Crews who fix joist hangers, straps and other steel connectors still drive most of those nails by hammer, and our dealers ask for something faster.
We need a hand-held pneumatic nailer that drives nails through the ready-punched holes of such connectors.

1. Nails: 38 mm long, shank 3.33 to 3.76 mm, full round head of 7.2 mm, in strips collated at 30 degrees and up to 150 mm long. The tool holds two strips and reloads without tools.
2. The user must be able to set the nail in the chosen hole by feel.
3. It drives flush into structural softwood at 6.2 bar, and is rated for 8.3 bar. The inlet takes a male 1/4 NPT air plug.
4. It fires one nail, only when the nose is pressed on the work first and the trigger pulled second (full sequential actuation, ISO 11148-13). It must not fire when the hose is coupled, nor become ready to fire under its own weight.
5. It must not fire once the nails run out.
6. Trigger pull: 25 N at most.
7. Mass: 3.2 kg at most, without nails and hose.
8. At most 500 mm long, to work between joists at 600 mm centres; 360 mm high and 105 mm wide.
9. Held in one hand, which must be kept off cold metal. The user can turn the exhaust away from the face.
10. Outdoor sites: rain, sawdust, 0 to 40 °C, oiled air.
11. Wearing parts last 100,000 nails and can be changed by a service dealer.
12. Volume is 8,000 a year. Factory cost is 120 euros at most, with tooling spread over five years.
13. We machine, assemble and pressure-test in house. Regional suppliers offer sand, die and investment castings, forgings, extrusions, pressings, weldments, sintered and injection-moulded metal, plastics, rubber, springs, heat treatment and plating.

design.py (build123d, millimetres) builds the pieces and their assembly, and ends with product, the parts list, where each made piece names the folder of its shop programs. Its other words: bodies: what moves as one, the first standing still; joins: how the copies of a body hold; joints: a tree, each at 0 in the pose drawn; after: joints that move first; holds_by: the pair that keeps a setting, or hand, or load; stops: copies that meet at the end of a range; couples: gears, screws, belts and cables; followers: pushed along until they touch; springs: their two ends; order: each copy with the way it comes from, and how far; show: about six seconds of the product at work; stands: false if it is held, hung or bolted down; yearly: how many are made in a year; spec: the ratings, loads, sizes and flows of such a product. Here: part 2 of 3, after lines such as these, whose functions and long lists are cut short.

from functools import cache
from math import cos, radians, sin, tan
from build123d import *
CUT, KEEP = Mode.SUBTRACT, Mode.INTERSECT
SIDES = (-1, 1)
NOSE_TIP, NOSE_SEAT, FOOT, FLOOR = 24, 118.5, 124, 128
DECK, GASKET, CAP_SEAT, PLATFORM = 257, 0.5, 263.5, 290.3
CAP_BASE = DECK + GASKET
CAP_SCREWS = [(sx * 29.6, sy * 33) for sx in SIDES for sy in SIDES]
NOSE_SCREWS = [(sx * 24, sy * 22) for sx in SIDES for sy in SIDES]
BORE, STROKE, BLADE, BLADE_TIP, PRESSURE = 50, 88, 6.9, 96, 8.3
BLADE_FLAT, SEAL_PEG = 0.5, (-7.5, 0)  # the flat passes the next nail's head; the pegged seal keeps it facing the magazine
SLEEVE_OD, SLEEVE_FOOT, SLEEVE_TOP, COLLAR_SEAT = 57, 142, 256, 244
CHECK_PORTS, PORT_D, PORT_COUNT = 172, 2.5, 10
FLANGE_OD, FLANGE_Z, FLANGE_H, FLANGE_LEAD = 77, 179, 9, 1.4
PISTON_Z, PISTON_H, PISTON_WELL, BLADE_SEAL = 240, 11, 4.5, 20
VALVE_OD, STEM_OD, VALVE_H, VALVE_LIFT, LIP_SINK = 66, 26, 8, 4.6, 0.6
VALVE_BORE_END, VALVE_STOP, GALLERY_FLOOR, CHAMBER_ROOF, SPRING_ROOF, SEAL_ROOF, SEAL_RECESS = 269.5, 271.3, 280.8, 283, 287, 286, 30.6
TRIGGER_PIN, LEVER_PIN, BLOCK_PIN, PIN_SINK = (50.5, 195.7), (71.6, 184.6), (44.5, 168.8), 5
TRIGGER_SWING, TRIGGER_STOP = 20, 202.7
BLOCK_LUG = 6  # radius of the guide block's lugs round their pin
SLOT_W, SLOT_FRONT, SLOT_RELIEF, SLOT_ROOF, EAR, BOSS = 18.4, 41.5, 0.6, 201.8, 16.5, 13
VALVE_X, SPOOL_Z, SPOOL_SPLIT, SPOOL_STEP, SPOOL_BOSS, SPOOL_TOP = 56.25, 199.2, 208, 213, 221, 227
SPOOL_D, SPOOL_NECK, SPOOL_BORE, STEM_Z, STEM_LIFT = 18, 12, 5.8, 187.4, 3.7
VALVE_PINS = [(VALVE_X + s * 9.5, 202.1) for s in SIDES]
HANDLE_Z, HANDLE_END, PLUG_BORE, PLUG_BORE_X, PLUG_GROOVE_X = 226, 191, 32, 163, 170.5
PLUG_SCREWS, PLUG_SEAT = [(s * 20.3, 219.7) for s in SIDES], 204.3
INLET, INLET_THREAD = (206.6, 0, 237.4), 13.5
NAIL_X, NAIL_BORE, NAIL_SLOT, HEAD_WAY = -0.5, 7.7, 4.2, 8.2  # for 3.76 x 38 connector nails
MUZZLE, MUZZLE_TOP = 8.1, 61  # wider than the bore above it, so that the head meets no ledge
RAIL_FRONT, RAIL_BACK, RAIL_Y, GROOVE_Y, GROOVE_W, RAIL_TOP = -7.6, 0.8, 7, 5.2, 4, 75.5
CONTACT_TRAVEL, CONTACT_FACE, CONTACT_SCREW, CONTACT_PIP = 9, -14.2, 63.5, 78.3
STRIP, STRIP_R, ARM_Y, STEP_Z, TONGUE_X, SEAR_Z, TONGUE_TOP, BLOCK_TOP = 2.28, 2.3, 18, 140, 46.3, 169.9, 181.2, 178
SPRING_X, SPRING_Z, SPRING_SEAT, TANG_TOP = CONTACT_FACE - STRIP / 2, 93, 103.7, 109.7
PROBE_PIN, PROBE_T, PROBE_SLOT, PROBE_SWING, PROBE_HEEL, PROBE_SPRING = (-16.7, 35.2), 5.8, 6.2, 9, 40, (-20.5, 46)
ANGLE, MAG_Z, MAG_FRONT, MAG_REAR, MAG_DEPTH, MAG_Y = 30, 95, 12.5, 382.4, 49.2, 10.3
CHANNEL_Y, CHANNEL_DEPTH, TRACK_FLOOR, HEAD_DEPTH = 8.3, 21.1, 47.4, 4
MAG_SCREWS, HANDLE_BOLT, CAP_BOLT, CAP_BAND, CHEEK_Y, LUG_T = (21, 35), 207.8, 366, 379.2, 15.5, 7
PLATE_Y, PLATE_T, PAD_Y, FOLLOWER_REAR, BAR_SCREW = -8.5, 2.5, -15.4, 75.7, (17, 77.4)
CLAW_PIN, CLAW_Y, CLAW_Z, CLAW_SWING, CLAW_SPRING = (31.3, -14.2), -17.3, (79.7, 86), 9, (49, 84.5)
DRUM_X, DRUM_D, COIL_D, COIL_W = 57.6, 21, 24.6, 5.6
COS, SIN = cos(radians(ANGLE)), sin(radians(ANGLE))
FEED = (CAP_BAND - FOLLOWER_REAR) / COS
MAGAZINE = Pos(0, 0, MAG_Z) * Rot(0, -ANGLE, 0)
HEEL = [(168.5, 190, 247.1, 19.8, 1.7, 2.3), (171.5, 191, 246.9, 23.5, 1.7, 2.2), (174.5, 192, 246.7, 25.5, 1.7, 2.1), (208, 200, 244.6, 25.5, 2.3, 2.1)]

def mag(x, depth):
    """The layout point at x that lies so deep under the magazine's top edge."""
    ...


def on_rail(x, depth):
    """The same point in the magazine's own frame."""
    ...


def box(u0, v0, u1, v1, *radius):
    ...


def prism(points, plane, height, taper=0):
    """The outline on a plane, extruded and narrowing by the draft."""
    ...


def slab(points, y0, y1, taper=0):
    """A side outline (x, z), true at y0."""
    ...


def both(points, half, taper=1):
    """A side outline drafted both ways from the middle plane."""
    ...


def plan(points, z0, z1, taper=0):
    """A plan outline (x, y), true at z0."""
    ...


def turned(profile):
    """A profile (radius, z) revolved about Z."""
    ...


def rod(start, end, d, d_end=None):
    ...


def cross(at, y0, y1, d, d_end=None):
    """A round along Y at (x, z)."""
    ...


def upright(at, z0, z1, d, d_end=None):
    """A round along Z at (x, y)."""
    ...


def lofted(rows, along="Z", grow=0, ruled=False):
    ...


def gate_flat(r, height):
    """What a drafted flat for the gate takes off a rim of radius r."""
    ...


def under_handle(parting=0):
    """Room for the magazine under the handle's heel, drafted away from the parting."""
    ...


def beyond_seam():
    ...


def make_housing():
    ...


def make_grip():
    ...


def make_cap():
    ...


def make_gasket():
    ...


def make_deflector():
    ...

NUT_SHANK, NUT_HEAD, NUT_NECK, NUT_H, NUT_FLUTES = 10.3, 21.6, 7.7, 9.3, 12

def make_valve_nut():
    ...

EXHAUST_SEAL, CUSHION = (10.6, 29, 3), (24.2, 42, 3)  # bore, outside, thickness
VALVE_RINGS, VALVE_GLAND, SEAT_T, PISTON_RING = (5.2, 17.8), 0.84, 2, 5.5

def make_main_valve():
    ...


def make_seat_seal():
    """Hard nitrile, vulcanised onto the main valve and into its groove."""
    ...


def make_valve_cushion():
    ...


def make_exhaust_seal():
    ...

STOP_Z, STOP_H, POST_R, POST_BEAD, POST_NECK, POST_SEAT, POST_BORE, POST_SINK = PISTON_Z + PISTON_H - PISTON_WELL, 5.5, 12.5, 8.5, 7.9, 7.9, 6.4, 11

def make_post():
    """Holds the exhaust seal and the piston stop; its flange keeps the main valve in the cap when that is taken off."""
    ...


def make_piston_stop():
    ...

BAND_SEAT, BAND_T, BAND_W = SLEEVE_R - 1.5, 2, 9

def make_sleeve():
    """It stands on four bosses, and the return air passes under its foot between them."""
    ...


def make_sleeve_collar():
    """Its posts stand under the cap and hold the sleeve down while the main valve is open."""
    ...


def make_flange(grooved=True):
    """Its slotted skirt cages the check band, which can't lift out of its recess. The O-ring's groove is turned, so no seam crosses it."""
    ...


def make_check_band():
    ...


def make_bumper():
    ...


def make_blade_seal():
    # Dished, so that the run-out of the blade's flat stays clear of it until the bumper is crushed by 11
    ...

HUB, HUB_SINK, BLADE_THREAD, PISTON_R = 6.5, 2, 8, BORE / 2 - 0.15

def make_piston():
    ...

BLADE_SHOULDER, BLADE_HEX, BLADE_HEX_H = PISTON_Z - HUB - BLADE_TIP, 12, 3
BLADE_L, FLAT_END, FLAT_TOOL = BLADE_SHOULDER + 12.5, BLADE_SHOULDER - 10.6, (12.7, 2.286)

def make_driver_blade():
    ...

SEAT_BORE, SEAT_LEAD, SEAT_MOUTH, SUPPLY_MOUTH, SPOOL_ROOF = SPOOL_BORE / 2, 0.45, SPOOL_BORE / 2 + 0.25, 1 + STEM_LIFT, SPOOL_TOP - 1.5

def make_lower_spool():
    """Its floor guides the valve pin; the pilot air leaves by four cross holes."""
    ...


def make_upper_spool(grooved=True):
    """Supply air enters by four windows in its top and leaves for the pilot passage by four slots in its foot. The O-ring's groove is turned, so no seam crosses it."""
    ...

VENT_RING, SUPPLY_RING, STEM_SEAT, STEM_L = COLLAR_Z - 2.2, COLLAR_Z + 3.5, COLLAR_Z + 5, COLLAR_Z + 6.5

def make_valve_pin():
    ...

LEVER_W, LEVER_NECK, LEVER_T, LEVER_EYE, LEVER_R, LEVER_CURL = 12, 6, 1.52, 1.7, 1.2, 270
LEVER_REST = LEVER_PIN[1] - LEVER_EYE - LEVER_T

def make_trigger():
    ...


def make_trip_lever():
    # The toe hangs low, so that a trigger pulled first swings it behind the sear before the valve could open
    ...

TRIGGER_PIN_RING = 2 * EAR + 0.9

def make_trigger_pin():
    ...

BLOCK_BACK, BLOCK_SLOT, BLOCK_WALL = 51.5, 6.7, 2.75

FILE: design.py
def make_guide_block():
    """Its cheeks stop the contact element, its two posts the trigger; the trip lever's toe swings between them."""
    front = BLOCK_PIN[0] - BLOCK_LUG - 1
    with BuildPart() as block:
        add(prism(box(-9, 160, 9, BLOCK_TOP), Plane.YZ.offset(BLOCK_BACK), front - BLOCK_BACK, 0.5))
        add(slab(box(SLOT_FRONT + 0.2, 150, 60, 190), -10, 10) + cross(BLOCK_PIN, -10, 10, 2 * BLOCK_LUG), mode=KEEP)
        add(prism(box(-9, 170, 9, 182.5), Plane.YZ.offset(BLOCK_BACK), -BLOCK_WALL, 0.5))
        add(prism(box(-BLOCK_SLOT - 0.13, 150, BLOCK_SLOT + 0.13, 190), Plane.YZ.offset(front), BLOCK_BACK - BLOCK_WALL - front, 0.6), mode=CUT)
        add(prism(box(-4.5, SEAR_Z - 0.6, 4.5, 190, 1), Plane.YZ.offset(BLOCK_BACK - BLOCK_WALL), BLOCK_WALL, 1), mode=CUT)
        add(cross(BLOCK_PIN, -10, 10, 3), mode=CUT)
    return block.part


# ---------------------------------------------------------------- nose

NOSE_FLANGE = [(-37.3, 0), (-35, -36.5, 27), (33.7, -36.5, 27), (36, 0), (33.7, 36.5, 27), (-35, 36.5, 27)]
FORGE_DRAFT = 5


@cache
def nose_forging():
    with BuildPart() as forging:
        add(plan(NOSE_FLANGE, 110, 130))
        add(prism([(0, 116.2), (40, 118.4), (40, FOOT + 0.8), (0, FOOT + 3), (-40, FOOT + 0.8), (-40, 118.4)], Plane.YZ.offset(-40), 80), mode=KEEP)
        add(both([(-9, 122), (-9, 23, 2), (7.8, 23, 2), (9, 29, 3), (9, 38.5), (14, 42, 2), (14, 108), (11, 111), (11, 122)], 8, FORGE_DRAFT))
        notch = slab([(-22.4, 99), (-8.3, 99), (-13.8, 109.8, 1.5), (-16.9, 109.8, 1.5)], -7, -5.8, 30)
        add(both([(-22.3, 122), (-22.3, 102.7, 2), (0, 102.7), (0, 122)], 7, FORGE_DRAFT) - [notch, notch.mirror(Plane.XZ)])
        add(both([(-5, 122), (-5, 99, 3.4), (2.2, 99, 3.4), (2.2, 122)], 14, FORGE_DRAFT))
        add(both([(2.2, 85, 2), (14.4, 85, 2), (14.4, 94), (22.4, 99, 2), (22.4, 108.6, 2), (2.2, 108, 2)], 11, FORGE_DRAFT))
        add(both([(6.5, 59.5, 2), (23.5, 58.4, 2), (28.4, 49.7, 2), (18.6, 43.6, 2), (13.5, 44.2, 2), (6.5, 52, 2)], 11, FORGE_DRAFT))
        # Cheek behind the magazine
        add(slab([(*mag(6, 9), 2), (*mag(44, 11), 5), (*mag(44, 31), 5), (*mag(6, 33), 2)], 0, CHEEK_Y, FORGE_DRAFT))
    return forging.solid()


SEAT_R, FACE_R, SPOT_FACE, SPRING_WELL, PROBE_SLOT_TOP, NAIL_SLOT_DEPTH = 3.3, 4.8, 12.5, 8.2, 47, 39.5
FUNNEL_X, FUNNEL_Z, FUNNEL_D = MAG_FRONT + 1, (59, 91.5), 9.525  # lead-in for the shanks and points of a leaning strip
MAG_SEAT = [mag(20.8, -6), (*mag(20.8, 3.4), 2.6), (*mag(MAG_FRONT, 3.4), SEAT_R), (MAG_FRONT, 57, SEAT_R), (23, 57), (31, 43.2), (55, 43.2), (55, 113)]


def make_nose():
    with BuildPart() as nose:
        add(nose_forging())
        add(plan(box(-50, -50, 50, 50), FOOT, 135), mode=CUT)
        add([upright((NAIL_X, 0), 20, FOOT, NAIL_BORE), upright((NAIL_X, 0), 20, MUZZLE_TOP, MUZZLE), upright(SEAL_PEG, FOOT - 3.5, FOOT, 3.2)], mode=CUT)
        add([hole for at in NOSE_SCREWS for hole in (upright(at, 110, FOOT, 6.6), upright(at, 110, NOSE_SEAT, SPOT_FACE))], mode=CUT)
        # Front face, spring seat and tip
        add(slab([(RAIL_FRONT, 15), (RAIL_FRONT, SPRING_SEAT, FACE_R), (-30, SPRING_SEAT), (-30, 15)], -20, 20), mode=CUT)
        add(slab(box(-15, 15, 15, NOSE_TIP), -20, 20), mode=CUT)
        add(upright((SPRING_X, 0), 100, TANG_TOP + CONTACT_TRAVEL, SPRING_WELL), mode=CUT)
        # Rails for the lower contact element
        for side in SIDES:
            add(slab([(-15, 15), (RAIL_BACK + 1, 15), (RAIL_BACK + 1, RAIL_TOP, FACE_R), (-15, RAIL_TOP)], side * RAIL_Y, side * 20), mode=CUT)
            add(slab(box(RAIL_BACK, 15, RAIL_BACK + GROOVE_W, RAIL_TOP, 1.99), side * GROOVE_Y, side * 20), mode=CUT)
        add(plan([(-12, -PROBE_SLOT / 2), (0, -PROBE_SLOT / 2), (0, PROBE_SLOT / 2), (-12, PROBE_SLOT / 2)], 20, PROBE_SLOT_TOP), mode=CUT)
        # Seat for the magazine, and the nails' way from it into the bore
        add(slab(MAG_SEAT, -20, MAG_Y), mode=CUT)
        add([cross(mag(x, CHANNEL_DEPTH), 0, 20, 5) for x in MAG_SCREWS], mode=CUT)
        (x0, z0), (x1, z1) = mag(NAIL_X, HEAD_DEPTH), mag(30, HEAD_DEPTH)
        add(rod((x0, 0, z0), (x1, 0, z1), HEAD_WAY), mode=CUT)
        way = prism(box(-NAIL_SLOT / 2, -NAIL_SLOT_DEPTH, NAIL_SLOT / 2, 0, 2.05), Plane.YZ.offset(-30), 60).moved(MAGAZINE)
        add(way & slab([(0, 30), (40, 30), mag(40, HEAD_DEPTH), mag(0, HEAD_DEPTH)], -5, 5), mode=CUT)
        r = FUNNEL_D / 2
        add(prism(box(-r, FUNNEL_Z[0] - r, r, FUNNEL_Z[1] + r, r - 0.01), Plane.YZ.offset(FUNNEL_X), -5.5, 30), mode=CUT)
        add(rod((FUNNEL_X, 0, FUNNEL_Z[0]), (30, 0, FUNNEL_Z[0]), FUNNEL_D), mode=CUT)
    return nose.part


WRAP_FOOT, WRAP_TOP, LUG_TOP = 19.2, 59.2, 62.8


def contact_core():
    """The rails' way through the lower contact element, and the probe's slot."""
    y, hook, play = RAIL_Y + 0.35, GROOVE_Y + 0.35, 0.35
    rails = [(RAIL_FRONT - play, -y), (RAIL_BACK + play, -y), (RAIL_BACK + play, -hook), (8, -hook), (8, hook), (RAIL_BACK + play, hook), (RAIL_BACK + play, y), (RAIL_FRONT - play, y)]
    slot = slab([(-30, WRAP_FOOT), (0, WRAP_FOOT), (0, PROBE_HEEL), (CONTACT_FACE, PROBE_HEEL), (CONTACT_FACE - 2, 42), (-30, 42)], -5, 5)
    return plan(rails, WRAP_FOOT, LUG_TOP + 0.5, 0.3).fuse(slot & plan(box(-35, -PROBE_SLOT / 2 - 0.1, 5, PROBE_SLOT / 2 + 0.1), WRAP_FOOT, 45, 0.3))


def make_lower_contact(drilled=True):
    (px, pz), sz = PROBE_PIN, PROBE_SPRING[1]
    with BuildPart() as contact:
        add(both(box(-10.2, WRAP_FOOT, 3.4, WRAP_TOP), 9.6, 0.3))
        add(both([(CONTACT_FACE, 89, 1), (RAIL_FRONT - 0.8, 89, 1), (RAIL_FRONT - 0.8, 72), (RAIL_FRONT - 0.2, 70), (RAIL_FRONT - 0.2, 35), (CONTACT_FACE, 35)], 7.5, 0.3))
        add(both([(-9, pz + 6.4), (px - 6.4, pz + 6.4, 6.3), (px - 6.4, pz - 6.4, 6.3), (-9, pz - 6.4)], 7, 0.3))
        add(both(box(-18.9, 49.2, -12, 51), 3, 0))  # stop for the probe's tail
        # Lug under the lockout bar, sloped like the magazine so that it can't push the follower back
        add(slab([(-3.3, 56.5), (3.2, 56.5), (3.2, LUG_TOP), (-3.3, LUG_TOP - 6.5 * SIN / COS)], -1, -12.5, 0.3))
        add(rod((-12, 0, sz), (CONTACT_FACE - 1.5, 0, sz), 3))
        add(rod((-12, 0, CONTACT_PIP), (-16.8, 0, CONTACT_PIP), 4.7))
        add(contact_core(), mode=CUT)
        add(cross(PROBE_PIN, -10, 10, 3), mode=CUT)
        if drilled:
            add(rod((-15, 0, CONTACT_SCREW), (-7, 0, CONTACT_SCREW), 6), mode=CUT)
    return contact.part


PROBE_BACK, PROBE_CONE, PROBE_GROOVE_X = -1.1, 40, -0.8
PROBE_GROOVE = [(0, 0.6), (0.4, 0.6), (2, 5.5), (2, 13), (2.5, 19), (3, 32), (0, 32)]  # takes the nail's point and shank


def probe_groove():
    """The groove, open to the rear."""
    flanks = [(-r, z) for r, z in PROBE_GROOVE[-2:0:-1]] + PROBE_GROOVE[1:-1]
    return (Pos(PROBE_GROOVE_X, 0) * turned(PROBE_GROOVE)).fuse(prism(flanks, Plane.YZ.offset(PROBE_GROOVE_X), 30))


def make_probe():
    sx, sz = PROBE_SPRING
    with BuildPart() as probe:
        add(slab([(-28.4, 46.8, 0.5), (-21.3, 50, 0.5), (sx, 48.4), (sx, 43.4, 0.5), (CONTACT_FACE - 0.3, PROBE_HEEL), (-9, PROBE_HEEL, 0.5), (-5.5, 30), (PROBE_BACK, 19, 10), (PROBE_BACK, -1), (-7.3, -1), (-7.5, 15.5, 12),
                  (-15, 23.6, 8), (-19.4, 25.1, 0.5)], -PROBE_T / 2, PROBE_T / 2))
        # The point is half a cone, which centres the connector's hole under the groove
        add(Pos(PROBE_BACK, 0) * turned([(0, 0), (0.6, 0), (30.6, 30 * tan(radians(PROBE_CONE))), (30.6, 60), (0, 60)]), mode=KEEP)
        add(probe_groove(), mode=CUT)
        add(rod((sx - 1, 0, sz), (sx + 1.5, 0, sz), 3))
        add(cross(PROBE_PIN, -5, 5, 3.2), mode=CUT)
    return probe.part


# The upper contact element's four flats: front (y, z), arm (x, z), step (x, y) and tongue (y, z)
ARM_Z, STEP_X, TONGUE_Y, FORK_Y, EAR_Y = (82, SPRING_Z), (51.5, 62), 6.5, LEVER_NECK / 2 + 0.8, 8.6
BEND_OUT = STRIP + STRIP_R
STEP_RELIEF, STEP_RELIEF_R = 1.2, 1.5  # rounds the inside corner between step and tongue
FRONT_FLAT = [(ARM_Y - STRIP_R, ARM_Z[0]), (8, ARM_Z[0], 2), (8, 52.2, 3), (-8, 52.2, 3), (-8, SPRING_Z, 2), (-2.3, SPRING_Z), (-2.3, TANG_TOP, 1), (2.3, TANG_TOP, 1), (2.3, SPRING_Z), (ARM_Y - STRIP_R, SPRING_Z)]
ARM_FLAT = [(CONTACT_FACE + STRIP_R, ARM_Z[0]), (20, ARM_Z[0], 10), (STEP_X[1], 106, 10), (STEP_X[1], STEP_Z - BEND_OUT), (STEP_X[0], STEP_Z - BEND_OUT), (STEP_X[0], 112.5, 4), (17, SPRING_Z, 10), (CONTACT_FACE + STRIP_R, SPRING_Z)]
STEP_FLAT = [(STEP_X[0], ARM_Y - STRIP_R), (STEP_X[0] + STEP_RELIEF, TONGUE_Y, STEP_RELIEF_R), (TONGUE_X + BEND_OUT, TONGUE_Y), (TONGUE_X + BEND_OUT, -TONGUE_Y), (STEP_X[1], -TONGUE_Y, 4), (STEP_X[1], ARM_Y - STRIP_R)]
# The tongue is forked: its ears hang on the guide block, and the fork's root is the sear that lifts the trip lever
TONGUE_HALF = [(TONGUE_Y, STEP_Z + STRIP_R), (TONGUE_Y, BLOCK_TOP - 0.05), (EAR_Y, BLOCK_TOP - 0.05), (EAR_Y, TONGUE_TOP, 1), (FORK_Y + 0.3, TONGUE_TOP, 1), (FORK_Y, SEAR_Z)]
TONGUE_FLAT = TONGUE_HALF + [(-y, *rest) for y, *rest in TONGUE_HALF[::-1]]
FRONT_HOLES = [(CONTACT_SCREW, 6.4), (CONTACT_PIP, 4.8)]


def elbow(origin, x_dir, z_dir, length):
    """A right-angle bend in the strip, from x_dir anticlockwise about z_dir."""
    plane = Plane(origin, x_dir, z_dir)
    return Solid.make_cylinder(BEND_OUT, length, plane, 90) - Solid.make_cylinder(STRIP_R, length, plane)


def make_upper_contact():
    with BuildPart() as contact:
        add(prism(FRONT_FLAT, Plane.YZ.offset(CONTACT_FACE), -STRIP))
        add(elbow((CONTACT_FACE + STRIP_R, ARM_Y - STRIP_R, ARM_Z[0]), (0, 1, 0), (0, 0, 1), ARM_Z[1] - ARM_Z[0]))
        add(slab(ARM_FLAT, ARM_Y, ARM_Y + STRIP))
        add(elbow((STEP_X[0], ARM_Y - STRIP_R, STEP_Z - BEND_OUT), (0, 1, 0), (1, 0, 0), STEP_X[1] - STEP_X[0]))
        add(plan(STEP_FLAT, STEP_Z, STEP_Z - STRIP))
        add(elbow((TONGUE_X + BEND_OUT, -TONGUE_Y, STEP_Z + STRIP_R), (0, 0, -1), (0, 1, 0), 2 * TONGUE_Y))
        add(prism(TONGUE_FLAT, Plane.YZ.offset(TONGUE_X), STRIP))
        add([rod((-20, 0, z), (-10, 0, z), d) for z, d in FRONT_HOLES], mode=CUT)
    return contact.part


# ---------------------------------------------------------------- end plug

INLET_WAY, INLET_DRILL = Vector(COS, 0, SIN), 11.7
PLUG_LUG = [(191.5, 210), (201, 215), (216, 202.6, 8), (216, 182.6, 7), (200, 182.6, 7), (191.5, 200, 5)]
PLUG_NOSE, PLUG_GROOVE = 166, (28.8, 2.7)


def screw_seats():
    return [rod((PLUG_SEAT, *at), (240, *at), 10.2, 11.5) for at in PLUG_SCREWS]

@cache
def plug_outside():
    (_, z), (y, _) = PLUG_SCREWS
    with BuildPart() as dome:
        add(both([(180, 242.7), (203.5, 242.7, 8), (213.3, 226, 9), (199, 205), (180, 205)], 14.5, 3))
        fillet([edge for edge in dome.edges() if abs(edge.center().Y) > 14 and edge.center().Z > 207 and edge.center().X > 185], 4)
    with BuildPart() as shape:
        add(lofted(HEEL[-2:], "X"))
        add(both([(160, 255), (182, 255), (PLUG_SEAT, 216.4), (PLUG_SEAT, 190), (160, 190)], 30, 1), mode=KEEP)
        add(dome.part)
        add(rod(Vector(INLET) - INLET_WAY * 14, INLET, 19) & both([(170, 262), (192.4, 262), (220.8, 212.8), (170, 200)], 10, 1.5))
        # Bosses for the two screws
        add([rod((HANDLE_END - 4, *at), (PLUG_SEAT, *at), 10) for at in PLUG_SCREWS])
        add(both(box(HANDLE_END - 4, z - 5.3, PLUG_SEAT + 0.4, z + 5.3), y, 0.8))
        add([under_handle(MAG_Y), *screw_seats()], mode=CUT)
        # Lug behind the magazine
        add(slab(PLUG_LUG, MAG_Y, MAG_Y + LUG_T, 2))
        add(cross(mag(HANDLE_BOLT, CHANNEL_DEPTH), MAG_Y, MAG_Y + LUG_T, 6.4, 6.8), mode=CUT)
        add(beyond_seam(), mode=KEEP)
        add(rod((PLUG_NOSE, 0, HANDLE_Z), (HANDLE_END + 1, 0, HANDLE_Z), PLUG_BORE - 0.3, PLUG_BORE + 0.25))  # spigot
    return shape.solid()


def plug_core():
    with BuildPart() as core:
        add(rod((PLUG_NOSE, 0, HANDLE_Z), (207, 0, HANDLE_Z), 24.8, 23))
        add(slab([(160, 205), (160, 245), (191, 245), (205.7, 219.5), (199, 213), (199, 205)], -20, 20), mode=KEEP)
        add([rod((185, *at), (PLUG_SEAT, *at), 6.1, 5.5) for at in PLUG_SCREWS])
        add([rod((178, s * y, z), (x, s * y, z), d + 0.8, d) for x, y, z, d in ((188, 15.4, 236.9, 3.8), (192.5, 19.8, 229.5, 4.6), (195.5, 14.4, 213, 3.8)) for s in SIDES])
    return core.part


def make_end_plug():
    root, width = PLUG_GROOVE
    with BuildPart() as plug:
        add(plug_outside())
        add(plug_core(), mode=CUT)
        add(Pos(PLUG_GROOVE_X - width / 2, 0, HANDLE_Z) * Rot(0, 90, 0) * tube(root, PLUG_BORE + 1, width), mode=CUT)
        add(rod(Vector(INLET) + INLET_WAY, Vector(INLET) - INLET_WAY * 13, INLET_THREAD), mode=CUT)
    return plug.part

# ---------------------------------------------------------------- magazine

# Section as (y, depth): head channel, screw channel, and the follower's two grooves
MAG_SECTION = [(-4.8, 0), (4.8, 0), (5.8, 1.5), (5.8, 8.3), (4.2, 9.5), (4.2, 13.2), (MAG_Y, 13.2), (MAG_Y, 29), (4.2, 29), (4.2, 47.5), (3, MAG_DEPTH), (-9, MAG_DEPTH), (-MAG_Y, 47.5), (-MAG_Y, 43.3), (-8.8, 43.3),
               (-8.8, TRACK_FLOOR), (-2.3, TRACK_FLOOR), (-2.3, 43.3), (-0.8, 43.3), (-0.8, TRACK_FLOOR), (2.2, TRACK_FLOOR), (2.2, 31.4), (2.7, 30.6), (2.2, 29.9), (2.2, 27), (7, 27), (CHANNEL_Y, 26.6), (CHANNEL_Y, 15.6), (7, 15.1),
               (2.2, 15.1), (2.2, 12.2), (2.7, 11.5), (2.2, 10.7), (2.2, 6.7), (4.1, 6.7), (4.1, 1.6), (-4.1, 1.6), (-4.1, 6.7), (-2.2, 6.7), (-2.2, 13), (-3.7, 13), (-3.7, 8.3), (-5.7, 8.3), (-5.7, 5), (-8.8, 5), (-8.8, 8.3), (-MAG_Y, 8.3),
               (-MAG_Y, 5), (-9, 3.4), (-5.8, 3.4), (-5.8, 1.5)]
MAG_NOTCH = [mag(21, -3), (*mag(21, 3.6), 2.5), (*mag(MAG_FRONT, 3.6), SEAT_R + 0.2), (MAG_FRONT, 57.2, SEAT_R + 0.2), (23.4, 57.2, 2.5), (28.4, 48.5)]
MAG_HOLES = [(x, 5.5) for x in (*MAG_SCREWS, CAP_BOLT)] + [(HANDLE_BOLT, 6.4)]


def make_magazine():
    with BuildPart() as magazine:
        add(prism([(y, -depth) for y, depth in MAG_SECTION], Plane.YZ.offset(-30), 480))
        ends = slab([*MAG_NOTCH, mag(MAG_REAR, 55), mag(MAG_REAR, -3)], -15, 15)
        add(ends.moved(MAGAZINE.inverse()), mode=KEEP)
        add([cross(on_rail(x, CHANNEL_DEPTH), 5, 15, d) for x, d in MAG_HOLES], mode=CUT)
    return magazine.part


END_CAP_WALL, END_CAP_FRONT = MAG_REAR + 2.6, 386


def end_cap_room():
    """What the magazine takes up, the window with a lead-in for the follower, and the nails' way in."""
    inner = [(6.6, 0.9), (6.9, -2.4), (11.05, -2.6), (11.05, -50), (-11.2, -50), (-11.2, -2.6), (-6.9, -2.4), (-6.6, 0.9)]
    with BuildPart() as room:
        add(prism(inner, Plane.YZ.offset(END_CAP_FRONT - 20), 80, 0.5))
        add(slab([on_rail(300, -10), on_rail(MAG_REAR + 0.1, -10), on_rail(MAG_REAR + 0.1, 60), on_rail(300, 60)], -20, 20), mode=KEEP)
        add(slab([on_rail(300, 7.3), (*on_rail(CAP_BAND, 8.2), 1.5), on_rail(CAP_BAND, 43.3), (END_CAP_FRONT + 11, -43.6), (END_CAP_FRONT + 5, -46.8), on_rail(300, 47.5)], -20, -5))
        add(prism([(4.6, -0.9), (4.6, -7.2), (2.7, -7.2), (2.7, -41.5), (-2.7, -41.5), (-2.7, -7.2), (-4.6, -7.2), (-4.6, -0.9)], Plane.YZ.offset(405), 45, 0.5))
    return room.part


def make_end_cap():
    outer = [(2, 5.6), (7.5, 3.4), (9.3, 0.2), (13.4, -0.8), (13.4, -51), (12, -52.4), (-12, -52.4), (-13.5, -51), (-13.5, -0.8), (-9.3, 0.2), (-7.5, 3.4), (-2, 5.6)]
    with BuildPart() as cap:
        add(prism(outer, Plane.YZ.offset(END_CAP_FRONT), 70, 0.5))
        add(slab([(END_CAP_FRONT + 8, 10), on_rail(END_CAP_WALL, -10), on_rail(END_CAP_WALL, 60), (END_CAP_FRONT + 8, -60)], -20, 20), mode=KEEP)
        add(slab([on_rail(MAG_REAR + 1, -1.2), on_rail(388.2, -0.9), on_rail(388.2, 45.5), on_rail(MAG_REAR + 1, 45.8)], -6.5, 6.5))
        add(end_cap_room(), mode=CUT)
        add(cross(on_rail(CAP_BOLT, CHANNEL_DEPTH), 5, 20, 5.5), mode=CUT)
    return cap.part


DRUM = mag(DRUM_X, TRACK_FLOOR - COIL_D / 2 - 0.05)
BAR, BAR_Y, BAR_T = [(-2, 61.3, 1.2), (21.4, 74.8, 1.2), (21.4, 85.1, 1.2), (-2, 71.6, 1.2)], PAD_Y + 2, 3.42
PLATE_FACE = PLATE_Y - PLATE_T
CLAW_WINDOW = box(23.2, CLAW_Z[0] - 0.3, 39.8, CLAW_Z[1] + 0.3)


def follower_pockets():
    # One holds the lockout bar, the other thins the pad
    (x0, z0, _), (x1, z1, _), (_, z2, _), (_, z3, _) = BAR
    seat = [(x0, z0 - 0.25), (x1 + 0.25, z1 - 0.1), (x1 + 0.25, z2 + 0.35, 1.2), (x0, z3 + 0.25)]
    return [slab(points, PLATE_Y, BAR_Y, 0.6) for points in (seat, [(14.7, 64.2, 1), (20.8, 64.2, 1), (20.8, 71.6, 1), (14.7, 68.1, 1)])]


def make_follower(drilled=True):
    rear, (px, py) = FOLLOWER_REAR, CLAW_PIN
    with BuildPart() as follower:
        add(slab([(*mag(MAG_FRONT, 8.8), 7), (*mag(rear, 8.8), 1.5), mag(rear, 42.8), (20.3, 57.3), (MAG_FRONT, 57.3, 3.5)], PLATE_Y, PLATE_FACE))
        add(slab([(MAG_FRONT, 84.5), (23, 90.5, 2.5), (23, 62, 2.5), (MAG_FRONT, 62)], PLATE_FACE, PAD_Y, 5))
        add(slab([mag(rear - 3.4, 8.8), (*mag(rear, 8.8), 1.5), mag(rear, 42.8), mag(rear - 3.4, 42.8)], PLATE_FACE, PLATE_FACE - 2.4, 12))
        # Runners in the magazine's grooves
        add(slab([mag(24, 5.3), mag(72, 5.3), mag(72, 11), mag(24, 11)], PLATE_Y, -6))
        for x0, x1 in ((30, 44), (71, 75)):
            add(slab([mag(x0, 41), mag(x1, 41), mag(x1, 46.8), mag(x0, 46.8)], PLATE_Y, -6))
            add(slab([mag(x0, 43.8), mag(x1, 43.8), mag(x1, 46.8), mag(x0, 46.8)], -6, -2.6, 0.5))
        # Ramp that steers a leaning strip past the feed spring's coil
        front, crest = DRUM_X + 11, PLATE_Y + COIL_W + 0.3
        ramp = plan([(front, PLATE_Y), (rear, PLATE_Y), (rear, crest - 3), (front + 2, crest), (front, crest)], 80, 120)
        add(slab([mag(front, 32), mag(rear, 32), mag(rear, 34), mag(front, 34)], PLATE_Y, crest, 0.5) & ramp)
        # Lugs for the claw's pin, seat for its spring, boss for the drum's pin
        for z0, z1 in ((CLAW_Z[0] - 3, CLAW_Z[0] - 0.3), (CLAW_Z[1] + 0.3, CLAW_Z[1] + 3)):
            add(plan([(px - 3.1, PLATE_FACE), (px - 2.8, py - 2.8, 2.5), (px + 2.8, py - 2.8, 2.5), (px + 3.1, PLATE_FACE)], z0, z1))
        add([cross(CLAW_SPRING, PLATE_FACE, PLATE_FACE - 1.5, 4.2, 4), cross(DRUM, PLATE_FACE, PLATE_FACE - 1.8, 7.2, 7)])
        add([*follower_pockets(), slab(CLAW_WINDOW, PLATE_Y, PLATE_FACE), cross(BAR_SCREW, PAD_Y, PLATE_Y, 4.3), cross(DRUM, -15, -8, 3)], mode=CUT)
        if drilled:
            add(upright(CLAW_PIN, 70, 95, 2.5), mode=CUT)
    return follower.part


CLAW_EYE = 2.65
FINGER = [(34, CLAW_Y), (34, -11.6, 2), (28.2, -11.6), (27.5, -4.5), (14.2, 0.4), (13, 0.4), (13, -1.6), (24.8, -6.6), (25.2, CLAW_Y)]


def make_claw(drilled=True):
    face = CLAW_Y - 2.2
    with BuildPart() as claw:
        add(slab([(25.2, 91.5, 1), (50.6, 106.2, 2), (56.5, 95.6, 4), (65, 100.4, 4), (58.2, 112.4, 2), (71.3, 120, 1), (71.3, 91.8, 1), (61.8, 86.3), (61.8, 82.6), (32, 65.6), (25.2, 65.6, 1)], CLAW_Y, face))
        # Finger hook and the boss behind the pivot
        add(slab([(37, 97.8), (39.6, 99.3), (46.5, 87.2, 16), (56.5, 82.6), (55.3, 79.8), (44.3, 85.2, 17)], face, face - 7, 1))
        add(slab([(33.3, 86.2), (43.7, 86.2, 5.3), (43.7, 75.2, 5.3), (33.3, 75.2)], face, face - 1.2, 35))
        add(plan(FINGER, *CLAW_Z))
        add([slab(box(25.2, 67, 27.7, 73), CLAW_Y, PLATE_FACE, 0.5), cross(CLAW_SPRING, CLAW_Y, CLAW_Y + 1.5, 4.2, 4)])
        add([slab(box(29, z, 33.2, z + 3.2), CLAW_Y, face) for z in (CLAW_Z[0] - 3.2, CLAW_Z[1])], mode=CUT)
        if drilled:
            add(upright(CLAW_PIN, 70, 95, CLAW_EYE), mode=CUT)
    return claw.part


def make_lockout_bar():
    with BuildPart() as bar:
        add(slab(BAR, BAR_Y, BAR_Y + BAR_T))
        add(cross(BAR_SCREW, -15, -5, 4), mode=CUT)
    return bar.part


def make_drum():
    with BuildPart() as drum:
        add(turned([(1.6, 0), (DRUM_D / 2, 0), (DRUM_D / 2 - 0.05, COIL_W), (DRUM_D / 2 - 2.1, COIL_W), (DRUM_D / 2 - 2.2, 3.4, 0.5), (1.6, 3.4)]))
        add(gate_flat(DRUM_D / 2, COIL_W), mode=CUT)
    return drum.part


# ---------------------------------------------------------------- springs and bought parts

# Wire, outside diameter, active coils, free and fitted length
SPRINGS = {"Main valve spring": (3, 54.2, 2, 66, SPRING_ROOF - SLEEVE_TOP - VALVE_H), "Valve pin spring": (0.6, 4.4, 10, 15, SPOOL_ROOF - STEM_Z - STEM_SEAT),
           "Trigger spring": (0.6, 6.2, 8.5, 20.8, SPOOL_Z - LEVER_REST - LEVER_T),
           "Lever spring": (0.5, 7.8, 5, 21.3, SPOOL_Z - LEVER_REST - LEVER_T),  # round the trigger spring, in case that breaks
           "Contact spring": (1.1, 7.7, 12, 29.2, TANG_TOP + CONTACT_TRAVEL - SPRING_Z), "Probe spring": (0.5, 4.4, 4, 8, CONTACT_FACE - PROBE_SPRING[0]), "Claw spring": (0.4, 5.2, 4, 10.3, PLATE_FACE - CLAW_Y)}


def tube(bore, outside, length):
    with BuildPart() as part:
        add(turned(box(bore / 2, 0, outside / 2, length)))
    return part.part


def make_spring(name):
    wire, outside, _, _, fitted = SPRINGS[name]
    return tube(outside - 2 * wire, outside, fitted)


def make_screw(d, length, button=False):
    head, height, key = {4: (7.6, 2.2, 2.5), 5: (9.5, 2.75, 3), 6: (10.5, 3.3, 4)}[d] if button else {5: (8.5, 5, 4), 6: (10, 6, 5)}[d]
    crown = [(head / 2, 0.5), (0.42 * head, 0.6 * height), (0.27 * head, height)] if button else [(head / 2, height - 0.5), (head / 2 - 0.5, height)]
    with BuildPart() as screw:
        add(turned([(0, -length), (d / 2 - 0.6, -length), (d / 2, 0.6 - length), (d / 2, 0), (head / 2, 0), *crown, (0, height)]))
        with BuildSketch(Plane.XY.offset(height)):
            RegularPolygon(key / 2, 6, major_radius=False)
        extrude(amount=-0.55 * height, mode=CUT)
    return screw.part


def make_lock_nut(d, flats, hexagon, height):
    with BuildPart() as nut:
        with BuildSketch():
            RegularPolygon(flats / 2, 6, major_radius=False)
        extrude(amount=hexagon)
        add(upright((0, 0), hexagon, height, 0.94 * flats, 0.8 * flats))
        Hole(d / 2)
    return nut.part


def make_o_ring(bore, cord):
    with BuildPart() as ring:
        Torus((bore + cord) / 2, cord / 2)
    return ring.part


def make_drum_pin():
    with BuildPart() as pin:
        add([upright((0, 0), 0, 8, 3), upright((0, 0), 0, -1.9, 5.2, 3.1)])
    return pin.part


STRIP_L = on_rail(DRUM_X, TRACK_FLOOR - COIL_D / 2)[0] - on_rail(25.2, TRACK_FLOOR)[0]


def make_feed_strip():
    # The feed spring's free end, hooked over the front of the magazine's floor
    with BuildPart() as strip:
        add(slab([(0, 0), (-STRIP_L, 0), (-STRIP_L, -1.6), (-STRIP_L - 0.25, -1.6), (-STRIP_L - 0.25, 0.25), (0, 0.25)], 0, COIL_W))
    return strip.part


def near(at, y):
    """A place on a side face, its Z toward the viewer."""
    return Pos(at[0], y, at[1]) * Rot(90, 0, 0)


def far(at, y):
    return Pos(at[0], y, at[1]) * Rot(-90, 0, 0)


def forward(x, z):
    return Pos(x, 0, z) * Rot(0, -90, 0)


# O-rings as bore, cord
RINGS = {"Valve O-ring": (62, 2), "Stem O-ring": (22, 2), "Piston seal": (44.5, 3), "Sleeve O-ring": (53.5, 2), "Flange O-ring": (73.5, 2), "Plug O-ring": (28.5, 2),
         "Upper spool O-ring": (9.5, 1.5), "Lower spool O-ring": (15.5, 1.5), "Valve pin O-ring": (4, 1)}

if __name__ == "__main__":
    ring = {name: make_o_ring(*size) for name, size in RINGS.items()}
    spring = {name: make_spring(name) for name in SPRINGS}
    washer5, washer6, lock_washer = tube(5.3, 10, 1), tube(6.4, 12, 1.6), tube(6.1, 11.8, 1.6)
    cap_screw, nose_screw, plug_screw, mag_screw = make_screw(5, 20), make_screw(6, 20), make_screw(5, 25), make_screw(5, 8, True)
    valve_roll_pin = tube(1.8, 3, 2 * BOSS)
    handle_bolt, cap_bolt, plate_front = mag(HANDLE_BOLT, CHANNEL_DEPTH), mag(CAP_BOLT, CHANNEL_DEPTH), CONTACT_FACE - STRIP
    assembly = Compound(children=[
        Pos() * make_housing(),  # Housing-1
        Pos() * make_grip(),  # Grip-1
        Pos(0, 0, DECK) * make_gasket(),  # Gasket-1
        Pos() * make_cap(),  # Cap-1
        *[Pos(*at, CAP_SEAT) * washer5 for at in CAP_SCREWS],  # Washer M5
        *[Pos(*at, CAP_SEAT + 1) * cap_screw for at in CAP_SCREWS],  # Cap screw
        Pos(0, 0, PLATFORM) * make_deflector(),  # Deflector-1
        Pos(0, 0, PLATFORM + 7) * tube(10.5, 20, NUT_NECK - 7),  # Wave spring-1
        Pos(0, 0, PLATFORM) * make_valve_nut(),  # Valve nut-1
        Pos(0, 0, SEAL_ROOF - EXHAUST_SEAL[2]) * make_exhaust_seal(),  # Exhaust seal-1
        Pos(0, 0, STOP_Z) * make_post(),  # Post-1
        Pos(0, 0, STOP_Z) * make_piston_stop(),  # Piston stop-1
        Pos(0, 0, STOP_Z + POST_SEAT) * Rot(180, 0, 0) * make_screw(6, 45, True),  # Centre screw-1
        Pos(0, 0, SLEEVE_TOP) * make_main_valve(),  # Main valve-1
        Pos(0, 0, SLEEVE_TOP) * make_seat_seal(),  # Seat seal-1
        Pos(0, 0, SLEEVE_TOP + VALVE_H) * make_valve_cushion(),  # Valve cushion-1
        Pos(0, 0, SLEEVE_TOP + VALVE_RINGS[0]) * ring["Valve O-ring"],  # Valve O-ring-1
        Pos(0, 0, SLEEVE_TOP + VALVE_RINGS[1]) * ring["Stem O-ring"],  # Stem O-ring-1
        Pos(0, 0, SLEEVE_TOP + VALVE_H) * spring["Main valve spring"],  # Main valve spring-1
        Pos(0, 0, SLEEVE_FOOT) * make_sleeve(),  # Sleeve-1
        Pos(0, 0, COLLAR_SEAT) * make_sleeve_collar(),  # Sleeve collar-1
        Pos(0, 0, FLANGE_Z) * make_flange(),  # Flange-1
        Pos(0, 0, FLANGE_Z + FLANGE_H / 2) * ring["Sleeve O-ring"],  # Sleeve O-ring-1
        Pos(0, 0, FLANGE_Z + FLANGE_H / 2) * ring["Flange O-ring"],  # Flange O-ring-1
        Pos(0, 0, CHECK_PORTS - BAND_W / 2) * make_check_band(),  # Check band-1
        Pos(0, 0, FLOOR) * make_bumper(),  # Bumper-1
        Pos(0, 0, FOOT) * make_blade_seal(),  # Blade seal-1
        Pos(0, 0, PISTON_Z) * make_piston(),  # Piston-1
        Pos(0, 0, PISTON_Z + PISTON_RING) * ring["Piston seal"],  # Piston seal-1
        Pos(0, 0, BLADE_TIP) * make_driver_blade(),  # Driver blade-1
        Pos() * make_nose(),  # Nose-1
        *[Pos(*at, NOSE_SEAT - 1.6) * lock_washer for at in NOSE_SCREWS],  # Lock washer
        *[Pos(*at, NOSE_SEAT - 1.6) * Rot(180, 0, 0) * nose_screw for at in NOSE_SCREWS],  # Nose screw
        Pos() * make_lower_contact(),  # Lower contact-1
        Pos() * make_upper_contact(),  # Upper contact-1
        forward(plate_front, CONTACT_SCREW) * tube(6.4, 16, 2.5),  # Contact washer-1
        forward(plate_front - 2.5, CONTACT_SCREW) * lock_washer,  # Lock washer-5

        forward(plate_front - 4.1, CONTACT_SCREW) * make_screw(6, 12),  # Contact screw-1
        Pos(SPRING_X, 0, SPRING_Z) * spring["Contact spring"],  # Contact spring-1
        Pos() * make_probe(),  # Probe-1
        far(PROBE_PIN, -7) * tube(1.2, 3, 14),  # Probe pin-1
        forward(CONTACT_FACE, PROBE_SPRING[1]) * spring["Probe spring"],  # Probe spring-1
        Pos() * make_guide_block(),  # Guide block-1
        far(BLOCK_PIN, -16) * tube(1.8, 3, 32),  # Block pin-1
        Pos(VALVE_X, 0, SPOOL_Z) * make_lower_spool(),  # Lower spool-1
        Pos(VALVE_X, 0, SPOOL_Z + 6.5) * ring["Lower spool O-ring"],  # Lower spool O-ring-1
        Pos(VALVE_X, 0, SPOOL_SPLIT) * make_upper_spool(),  # Upper spool-1
        Pos(VALVE_X, 0, SPOOL_STEP + 3) * ring["Upper spool O-ring"],  # Upper spool O-ring-1
        Pos(VALVE_X, 0, STEM_Z) * make_valve_pin(),  # Valve pin-1
        *[Pos(VALVE_X, 0, STEM_Z + z) * ring["Valve pin O-ring"] for z in (VENT_RING, SUPPLY_RING)],  # Valve pin O-ring
        Pos(VALVE_X, 0, STEM_Z + STEM_SEAT) * spring["Valve pin spring"],  # Valve pin spring-1
        *[far(at, -BOSS) * valve_roll_pin for at in VALVE_PINS],  # Spool pin
        Pos() * make_trigger(),  # Trigger-1
        Pos(LEVER_PIN[0], 0, LEVER_PIN[1]) * make_trip_lever(),  # Trip lever-1
        far(LEVER_PIN, -9) * tube(2, 3, 18),  # Lever pin-1
        near(TRIGGER_PIN, EAR) * make_trigger_pin(),  # Trigger pin-1
        near(TRIGGER_PIN, EAR + 0.8 - TRIGGER_PIN_RING) * tube(2.25, 7, 1.6),  # Pin retainer-1
        Pos(VALVE_X, 0, SPOOL_Z - SPRINGS["Trigger spring"][4]) * spring["Trigger spring"],  # Trigger spring-1
        Pos(VALVE_X, 0, SPOOL_Z - SPRINGS["Lever spring"][4]) * spring["Lever spring"],  # Lever spring-1
        Pos() * make_end_plug(),  # End plug-1
        Pos(PLUG_GROOVE_X, 0, HANDLE_Z) * Rot(0, 90, 0) * ring["Plug O-ring"],  # Plug O-ring-1
        *[Pos(PLUG_SEAT, *at) * Rot(0, 90, 0) * plug_screw for at in PLUG_SCREWS],  # Plug screw
        MAGAZINE * make_magazine(),  # Magazine-1
        near(mag(MAG_SCREWS[0], CHANNEL_DEPTH), CHANNEL_Y) * washer5,  # Washer M5-5
        near(mag(MAG_SCREWS[1], CHANNEL_DEPTH), CHANNEL_Y) * washer5,  # Washer M5-6
        *[near(mag(x, CHANNEL_DEPTH), CHANNEL_Y - 1) * mag_screw for x in MAG_SCREWS],  # Magazine screw
        near(handle_bolt, CHANNEL_Y) * make_screw(6, 20, True),  # Handle bolt-1
        far(handle_bolt, MAG_Y + LUG_T) * washer6,  # Washer M6-1

        far(handle_bolt, MAG_Y + LUG_T + 1.6) * make_lock_nut(6, 10, 5.2, 7),  # Lock nut M6-1
        MAGAZINE * make_end_cap(),  # End cap-1
        near(cap_bolt, CHANNEL_Y) * washer5,  # Washer M5-7
        near(cap_bolt, CHANNEL_Y - 1) * make_screw(5, 14),  # End cap screw-1
        far(cap_bolt, 13.25) * make_lock_nut(5, 8, 4.7, 6.2),  # Lock nut M5-1
        Pos() * make_follower(),  # Follower-1
        Pos() * make_claw(),  # Claw-1
        Pos(*CLAW_PIN, CLAW_Z[0] - 3) * tube(1.2, 2.5, 12),  # Claw pin-1
        near(CLAW_SPRING, PLATE_FACE) * spring["Claw spring"],  # Claw spring-1
        Pos() * make_lockout_bar(),  # Lockout bar-1
        near(BAR_SCREW, PAD_Y) * make_screw(4, 6, True),  # Bar screw-1
        far(DRUM, PLATE_Y + 0.2) * make_drum(),  # Drum-1
        near(DRUM, PLATE_Y + 3.8) * make_drum_pin(),  # Drum pin-1
        far(DRUM, PLATE_Y + 0.2) * tube(DRUM_D, COIL_D - 0.3, COIL_W),  # Feed spring-1
        MAGAZINE * Pos(on_rail(DRUM_X, TRACK_FLOOR - COIL_D / 2)[0], PLATE_Y + 0.2, -TRACK_FLOOR) * make_feed_strip(),  # Feed strip-1
    ])

STEEL, BLACK, ORANGE, PLASTIC = "blackened steel", "black rubber", "#e8641b paint", "black plastic"
MADE = {"Housing": ("aluminium A380", ORANGE), "Grip": ("TPE", "dark grey plastic"), "Gasket": ("card", "dark grey plastic"), "Cap": ("aluminium A380", "dark grey paint"), "Deflector": ("PA6-GF30", PLASTIC),
        "Valve nut": ("free-cutting steel 11SMnPb30", STEEL), "Exhaust seal": ("TPU", BLACK), "Main valve": ("aluminium 6061-T6", "aluminium"), "Seat seal": ("rubber NBR", BLACK),
        "Valve cushion": ("rubber NBR", BLACK), "Post": ("aluminium 7075-T6", "aluminium"), "Piston stop": ("TPU", BLACK), "Sleeve collar": ("PA6-GF30", PLASTIC),
        "Sleeve": ("aluminium 6061-T6", "aluminium"), "Flange": ("acetal (POM)", "white plastic"), "Check band": ("rubber NBR", BLACK), "Bumper": ("rubber NBR", BLACK),
        "Blade seal": ("acetal (POM)", "white plastic"), "Piston": ("aluminium 7075-T6", "aluminium"), "Driver blade": ("alloy steel 42CrMo4", "steel"), "Nose": ("alloy steel 42CrMo4", STEEL),
        "Lower contact": ("alloy steel 42CrMo4", STEEL), "Upper contact": ("mild steel S235", "zinc steel"), "Probe": ("tool steel O1", STEEL), "Guide block": ("acetal (POM)", PLASTIC),
        "Lower spool": ("aluminium 6061-T6", "aluminium"), "Upper spool": ("acetal (POM)", "white plastic"), "Valve pin": ("stainless steel 303", "steel"), "Trigger": ("PA6-GF30", "grey plastic"),
        "Trip lever": ("steel DC01", STEEL), "Trigger pin": ("cold-heading steel C10C", "zinc steel"), "End plug": ("aluminium A380", "dark grey paint"), "Magazine": ("aluminium 6063-T6", "aluminium"),
        "End cap": ("PA6-GF30", PLASTIC), "Follower": ("PA6-GF30", PLASTIC), "Claw": ("alloy steel 42CrMo4", STEEL), "Lockout bar": ("mild steel S235", "zinc steel"), "Drum": ("acetal (POM)", "white plastic"),
        **{name: ("spring steel", "steel") for name in SPRINGS}}
STANDARD = {"Washer M5": "ISO7089 M5", "Washer M6": "ISO7089 M6", "Cap screw": "ISO4762 M5x20", "Nose screw": "ISO4762 M6x20", "Contact screw": "ISO4762 M6x12",
            "Plug screw": "ISO4762 M5x25", "End cap screw": "ISO4762 M5x14", "Centre screw": "ISO7380 M6x45", "Magazine screw": "ISO7380 M5x8", "Handle bolt": "ISO7380 M6x20", "Bar screw": "ISO7380 M4x6",
            "Lock nut M5": "ISO7040 M5", "Lock nut M6": "ISO7040 M6", **{name: f"ORING {bore}x{cord}" for name, (bore, cord) in RINGS.items()}}
CATALOGUE = {"Lock washer": "spring lock washer DIN 127 M6", "Contact washer": "heavy flat washer 6.4 x 16 x 2.5", "Probe pin": "coiled spring pin ISO 8748 3 x 14", "Block pin": "roll pin ISO 8752 3 x 32",
             "Spool pin": "roll pin ISO 8752 3 x 26", "Lever pin": "light coiled spring pin ISO 8751 3 x 18", "Claw pin": "coiled spring pin ISO 8750 2.5 x 12", "Drum pin": "round-head grooved pin ISO 8746 3 x 8"}
FEED_SPRING = {"bought": "constant-force spring 6.5 N, 0.25 x 5.6 x 500, free coil bore 18.5", "material": "stainless spring steel 301", "finish": "steel"}


def threads(d, pitch, starts, way, length, male=False):
    return [{"male": male, "d": d, "pitch": pitch, "from": list(p), "to": list(Vector(p) + Vector(way) * length)} for p in starts]


def at(point, y=0):
    return [point[0], y, point[1]]


X, Y, Z = (1, 0, 0), (0, 1, 0), (0, 0, 1)
UP, DOWN, FRONT, REAR, NEAR, FAR, UP_RAIL = [0, 0, 1], [0, 0, -1], [-1, 0, 0], [1, 0, 0], [0, -1, 0], [0, 1, 0], [COS, 0, SIN]


def put(names, way=None, travel=0, **how):
    """A step of assembly; a name without a number is its first copy."""
    names = [n if n[-1].isdigit() and "-" in n[-2:] or n[0] == "@" else n + "-1" for n in ([names] if isinstance(names, str) else names)]
    return {"put": names, **({"from": way, "travel": travel} if way else {}), **how}


def copies(name, count):
    return [f"{name}-{i + 1}" for i in range(count)]


def stretched(names):
    return put(names, in_place="opened")


def coil(name, start, end, way):
    """A coil spring that runs from a point on one body to another body."""
    return {"copy": name + "-1", "from": list(start), "to": [end, list(Vector(start[1]) + Vector(way) * SPRINGS[name][4])]}


pieces = {name: {"folder": name.lower().replace(" ", "_"), "material": material, "finish": finish} for name, (material, finish) in MADE.items()}
pieces |= {name: {"bought": size} for name, size in STANDARD.items()} | {name: {"bought": size, "material": "steel", "finish": STEEL} for name, size in CATALOGUE.items()}
pieces |= {"Feed spring": FEED_SPRING, "Feed strip": FEED_SPRING | {"flexible": True},
           "Pin retainer": {"bought": "rubber retaining washer 2.2 x 7 x 1.6", "material": "rubber NBR", "finish": BLACK},
           "Wave spring": {"bought": "single-turn wave spring 10.5 x 20, 30 N at 0.7 mm", "material": "spring steel", "finish": "steel", "flexible": True}}
pieces["Piston"]["threads"] = threads(BLADE_THREAD, 1.25, [(0, 0, HUB_SINK - HUB)], Z, HUB - HUB_SINK + PISTON_H - PISTON_WELL)
pieces["Driver blade"]["threads"] = threads(BLADE_THREAD, 1.25, [(0, 0, BLADE_SHOULDER + 1.5)], Z, BLADE_L - BLADE_SHOULDER - 1.5, True)
OVER_PISTON = [16, 0, PISTON_Z + PISTON_H + 2]

product = {
    "name": "Pneumatic metal connector nailer", "yearly": 8000, "stands": False, "pieces": pieces,
    "bodies": {"frame": [], "deflector": ["Deflector-1"], "main valve": ["Main valve-1", "Seat seal-1", "Valve cushion-1", "Valve O-ring-1", "Stem O-ring-1"], "piston": ["Piston-1", "Piston seal-1", "Driver blade-1"],
               "contact": ["Lower contact-1", "Upper contact-1", "Contact washer-1", "Lock washer-5", "Contact screw-1", "Probe pin-1"], "probe": ["Probe-1"],
               "trigger": ["Trigger-1", "Lever pin-1"], "lever": ["Trip lever-1"], "valve pin": ["Valve pin-1", *copies("Valve pin O-ring", 2)],
               "follower": ["Follower-1", "Claw pin-1", "Lockout bar-1", "Bar screw-1", "Drum pin-1"], "drum": ["Drum-1", "Feed spring-1"], "claw": ["Claw-1"]},
    "joins": [["Grip-1", "Housing-1", "overmould"], ["Seat seal-1", "Main valve-1", "overmould"], ["Piston stop-1", "Post-1", "snap"],
              ["Spool pin-1", "Housing-1", "press"], ["Spool pin-2", "Housing-1", "press"], ["Block pin-1", "Housing-1", "press"], ["Lever pin-1", "Trigger-1", "press"],
              ["Probe pin-1", "Lower contact-1", "press"], ["Claw pin-1", "Follower-1", "press"], ["Drum pin-1", "Follower-1", "press"], ["Feed spring-1", "Drum-1", "press"]],
    "joints": [
        {"name": "feed", "type": "slide", "on": "frame", "moves": "follower", "at": at(DRUM, PLATE_Y), "axis": UP_RAIL, "range": [0, FEED]},
        {"name": "drum", "type": "hinge", "on": "follower", "moves": "drum", "at": at(DRUM, PLATE_Y), "axis": FAR},
        {"name": "claw", "type": "hinge", "on": "follower", "moves": "claw", "at": [*CLAW_PIN, CLAW_Z[0]], "axis": UP, "range": [0, CLAW_SWING], "after": {"feed": 30}},
        {"name": "contact", "type": "slide", "on": "frame", "moves": "contact", "at": [0, 0, 40], "axis": UP, "range": [0, CONTACT_TRAVEL], "after": {"feed": 30}},
        {"name": "probe", "type": "hinge", "on": "contact", "moves": "probe", "at": at(PROBE_PIN), "axis": FAR, "range": [0, PROBE_SWING]},
        # The trigger can be pulled at any time, but fires only after the contact; "after" gives that firing order
        {"name": "trigger", "type": "hinge", "on": "frame", "moves": "trigger", "at": at(TRIGGER_PIN), "axis": NEAR, "range": [0, TRIGGER_SWING], "after": {"feed": 30, "contact": CONTACT_TRAVEL}},
        {"name": "lever", "type": "hinge", "on": "trigger", "moves": "lever", "at": at(LEVER_PIN), "axis": FAR, "range": [0, 21]},
        {"name": "valve pin", "type": "slide", "on": "frame", "moves": "valve pin", "at": [VALVE_X, 0, SPOOL_Z], "axis": UP, "range": [0, STEM_LIFT]},
        {"name": "main valve", "type": "slide", "on": "frame", "moves": "main valve", "at": [0, 0, CAP_BASE], "axis": UP, "range": [0, VALVE_LIFT]},
        {"name": "piston", "type": "slide", "on": "frame", "moves": "piston", "at": [0, 0, PISTON_Z], "axis": DOWN, "range": [0, STROKE], "holds_by": "load"},
        {"name": "deflector", "type": "hinge", "on": "frame", "moves": "deflector", "at": [0, 0, PLATFORM], "axis": UP, "holds_by": ["Wave spring-1", "Deflector-1"]}],
    "stops": [{"joint": "piston", "at": 0, "between": ["Piston-1", "Piston stop-1"]}, {"joint": "piston", "at": STROKE, "between": ["Piston-1", "Bumper-1"]},
              {"joint": "main valve", "at": 0, "between": ["Seat seal-1", "Sleeve-1"]}, {"joint": "main valve", "at": VALVE_LIFT, "between": ["Valve cushion-1", "Cap-1"]},
              {"joint": "contact", "at": 0, "between": ["Upper contact-1", "Guide block-1"]}, {"joint": "contact", "at": CONTACT_TRAVEL, "between": ["Upper contact-1", "Nose-1"]},
              {"joint": "trigger", "at": 0, "between": ["Trigger-1", "Guide block-1"]}, {"joint": "trigger", "at": TRIGGER_SWING, "between": ["Trigger-1", "Housing-1"]},
              {"joint": "valve pin", "at": 0, "between": ["Valve pin-1", "Lower spool-1"]}, {"joint": "probe", "at": 0, "between": ["Probe-1", "Lower contact-1"]},
              {"joint": "claw", "at": 0, "between": ["Claw-1", "Follower-1"]}, {"joint": "feed", "at": 0, "between": ["Follower-1", "Nose-1"]}, {"joint": "feed", "at": FEED, "between": ["Follower-1", "End cap-1"]}],
    "couples": [{"follows": "drum", "drive": "feed", "between": ["Feed spring-1", "Feed strip-1"], "friction": True}],
    "followers": [{"joint": "lever", "between": ["Trip lever-1", "Upper contact-1"], "toward": -1}, {"joint": "valve pin", "between": ["Valve pin-1", "Trip lever-1"], "toward": -1},
                  {"joint": "probe", "between": ["Probe-1", "Driver blade-1"], "toward": -1}],
    "springs": [coil("Main valve spring", ("main valve", [0, 0, SLEEVE_TOP + VALVE_H]), "frame", UP), coil("Valve pin spring", ("valve pin", [VALVE_X, 0, STEM_Z + STEM_SEAT]), "frame", UP),
                coil("Trigger spring", ("frame", [VALVE_X, 0, SPOOL_Z]), "lever", DOWN), coil("Lever spring", ("frame", [VALVE_X, 0, SPOOL_Z]), "lever", DOWN), coil("Contact spring", ("contact", [SPRING_X, 0, SPRING_Z]), "frame", UP),
                coil("Probe spring", ("contact", [CONTACT_FACE, 0, PROBE_SPRING[1]]), "probe", FRONT), coil("Claw spring", ("follower", at(CLAW_SPRING, PLATE_FACE)), "claw", NEAR),
                {"copy": "Feed strip-1", "from": ["frame", at(mag(25.2, TRACK_FLOOR), -5.5)], "to": ["follower", at(mag(25.2 + STRIP_L * COS, TRACK_FLOOR), -5.5)]}],
    "order": [
        put("Housing"), put("Grip", in_place="poured"), put("Bumper", UP, 135),
        {"group": "cylinder", "steps": [put("Sleeve"), stretched(["Sleeve O-ring", "Check band"]), put("Flange", DOWN, 50), stretched("Flange O-ring"), put("Sleeve collar", UP, 15)]}, put("@cylinder", UP, 120),
        {"group": "driver", "steps": [put("Piston"), put("Driver blade", DOWN, 20), stretched("Piston seal")]}, put("@driver", UP, 170),
        put("Blade seal", DOWN, 35), put("Nose", DOWN, 35), put(copies("Lock washer", 4), DOWN, 10), put(copies("Nose screw", 4), DOWN, 24),
        {"group": "valve", "steps": [put("Main valve"), put("Seat seal", in_place="poured"), stretched(["Valve cushion", "Valve O-ring", "Stem O-ring"])]},
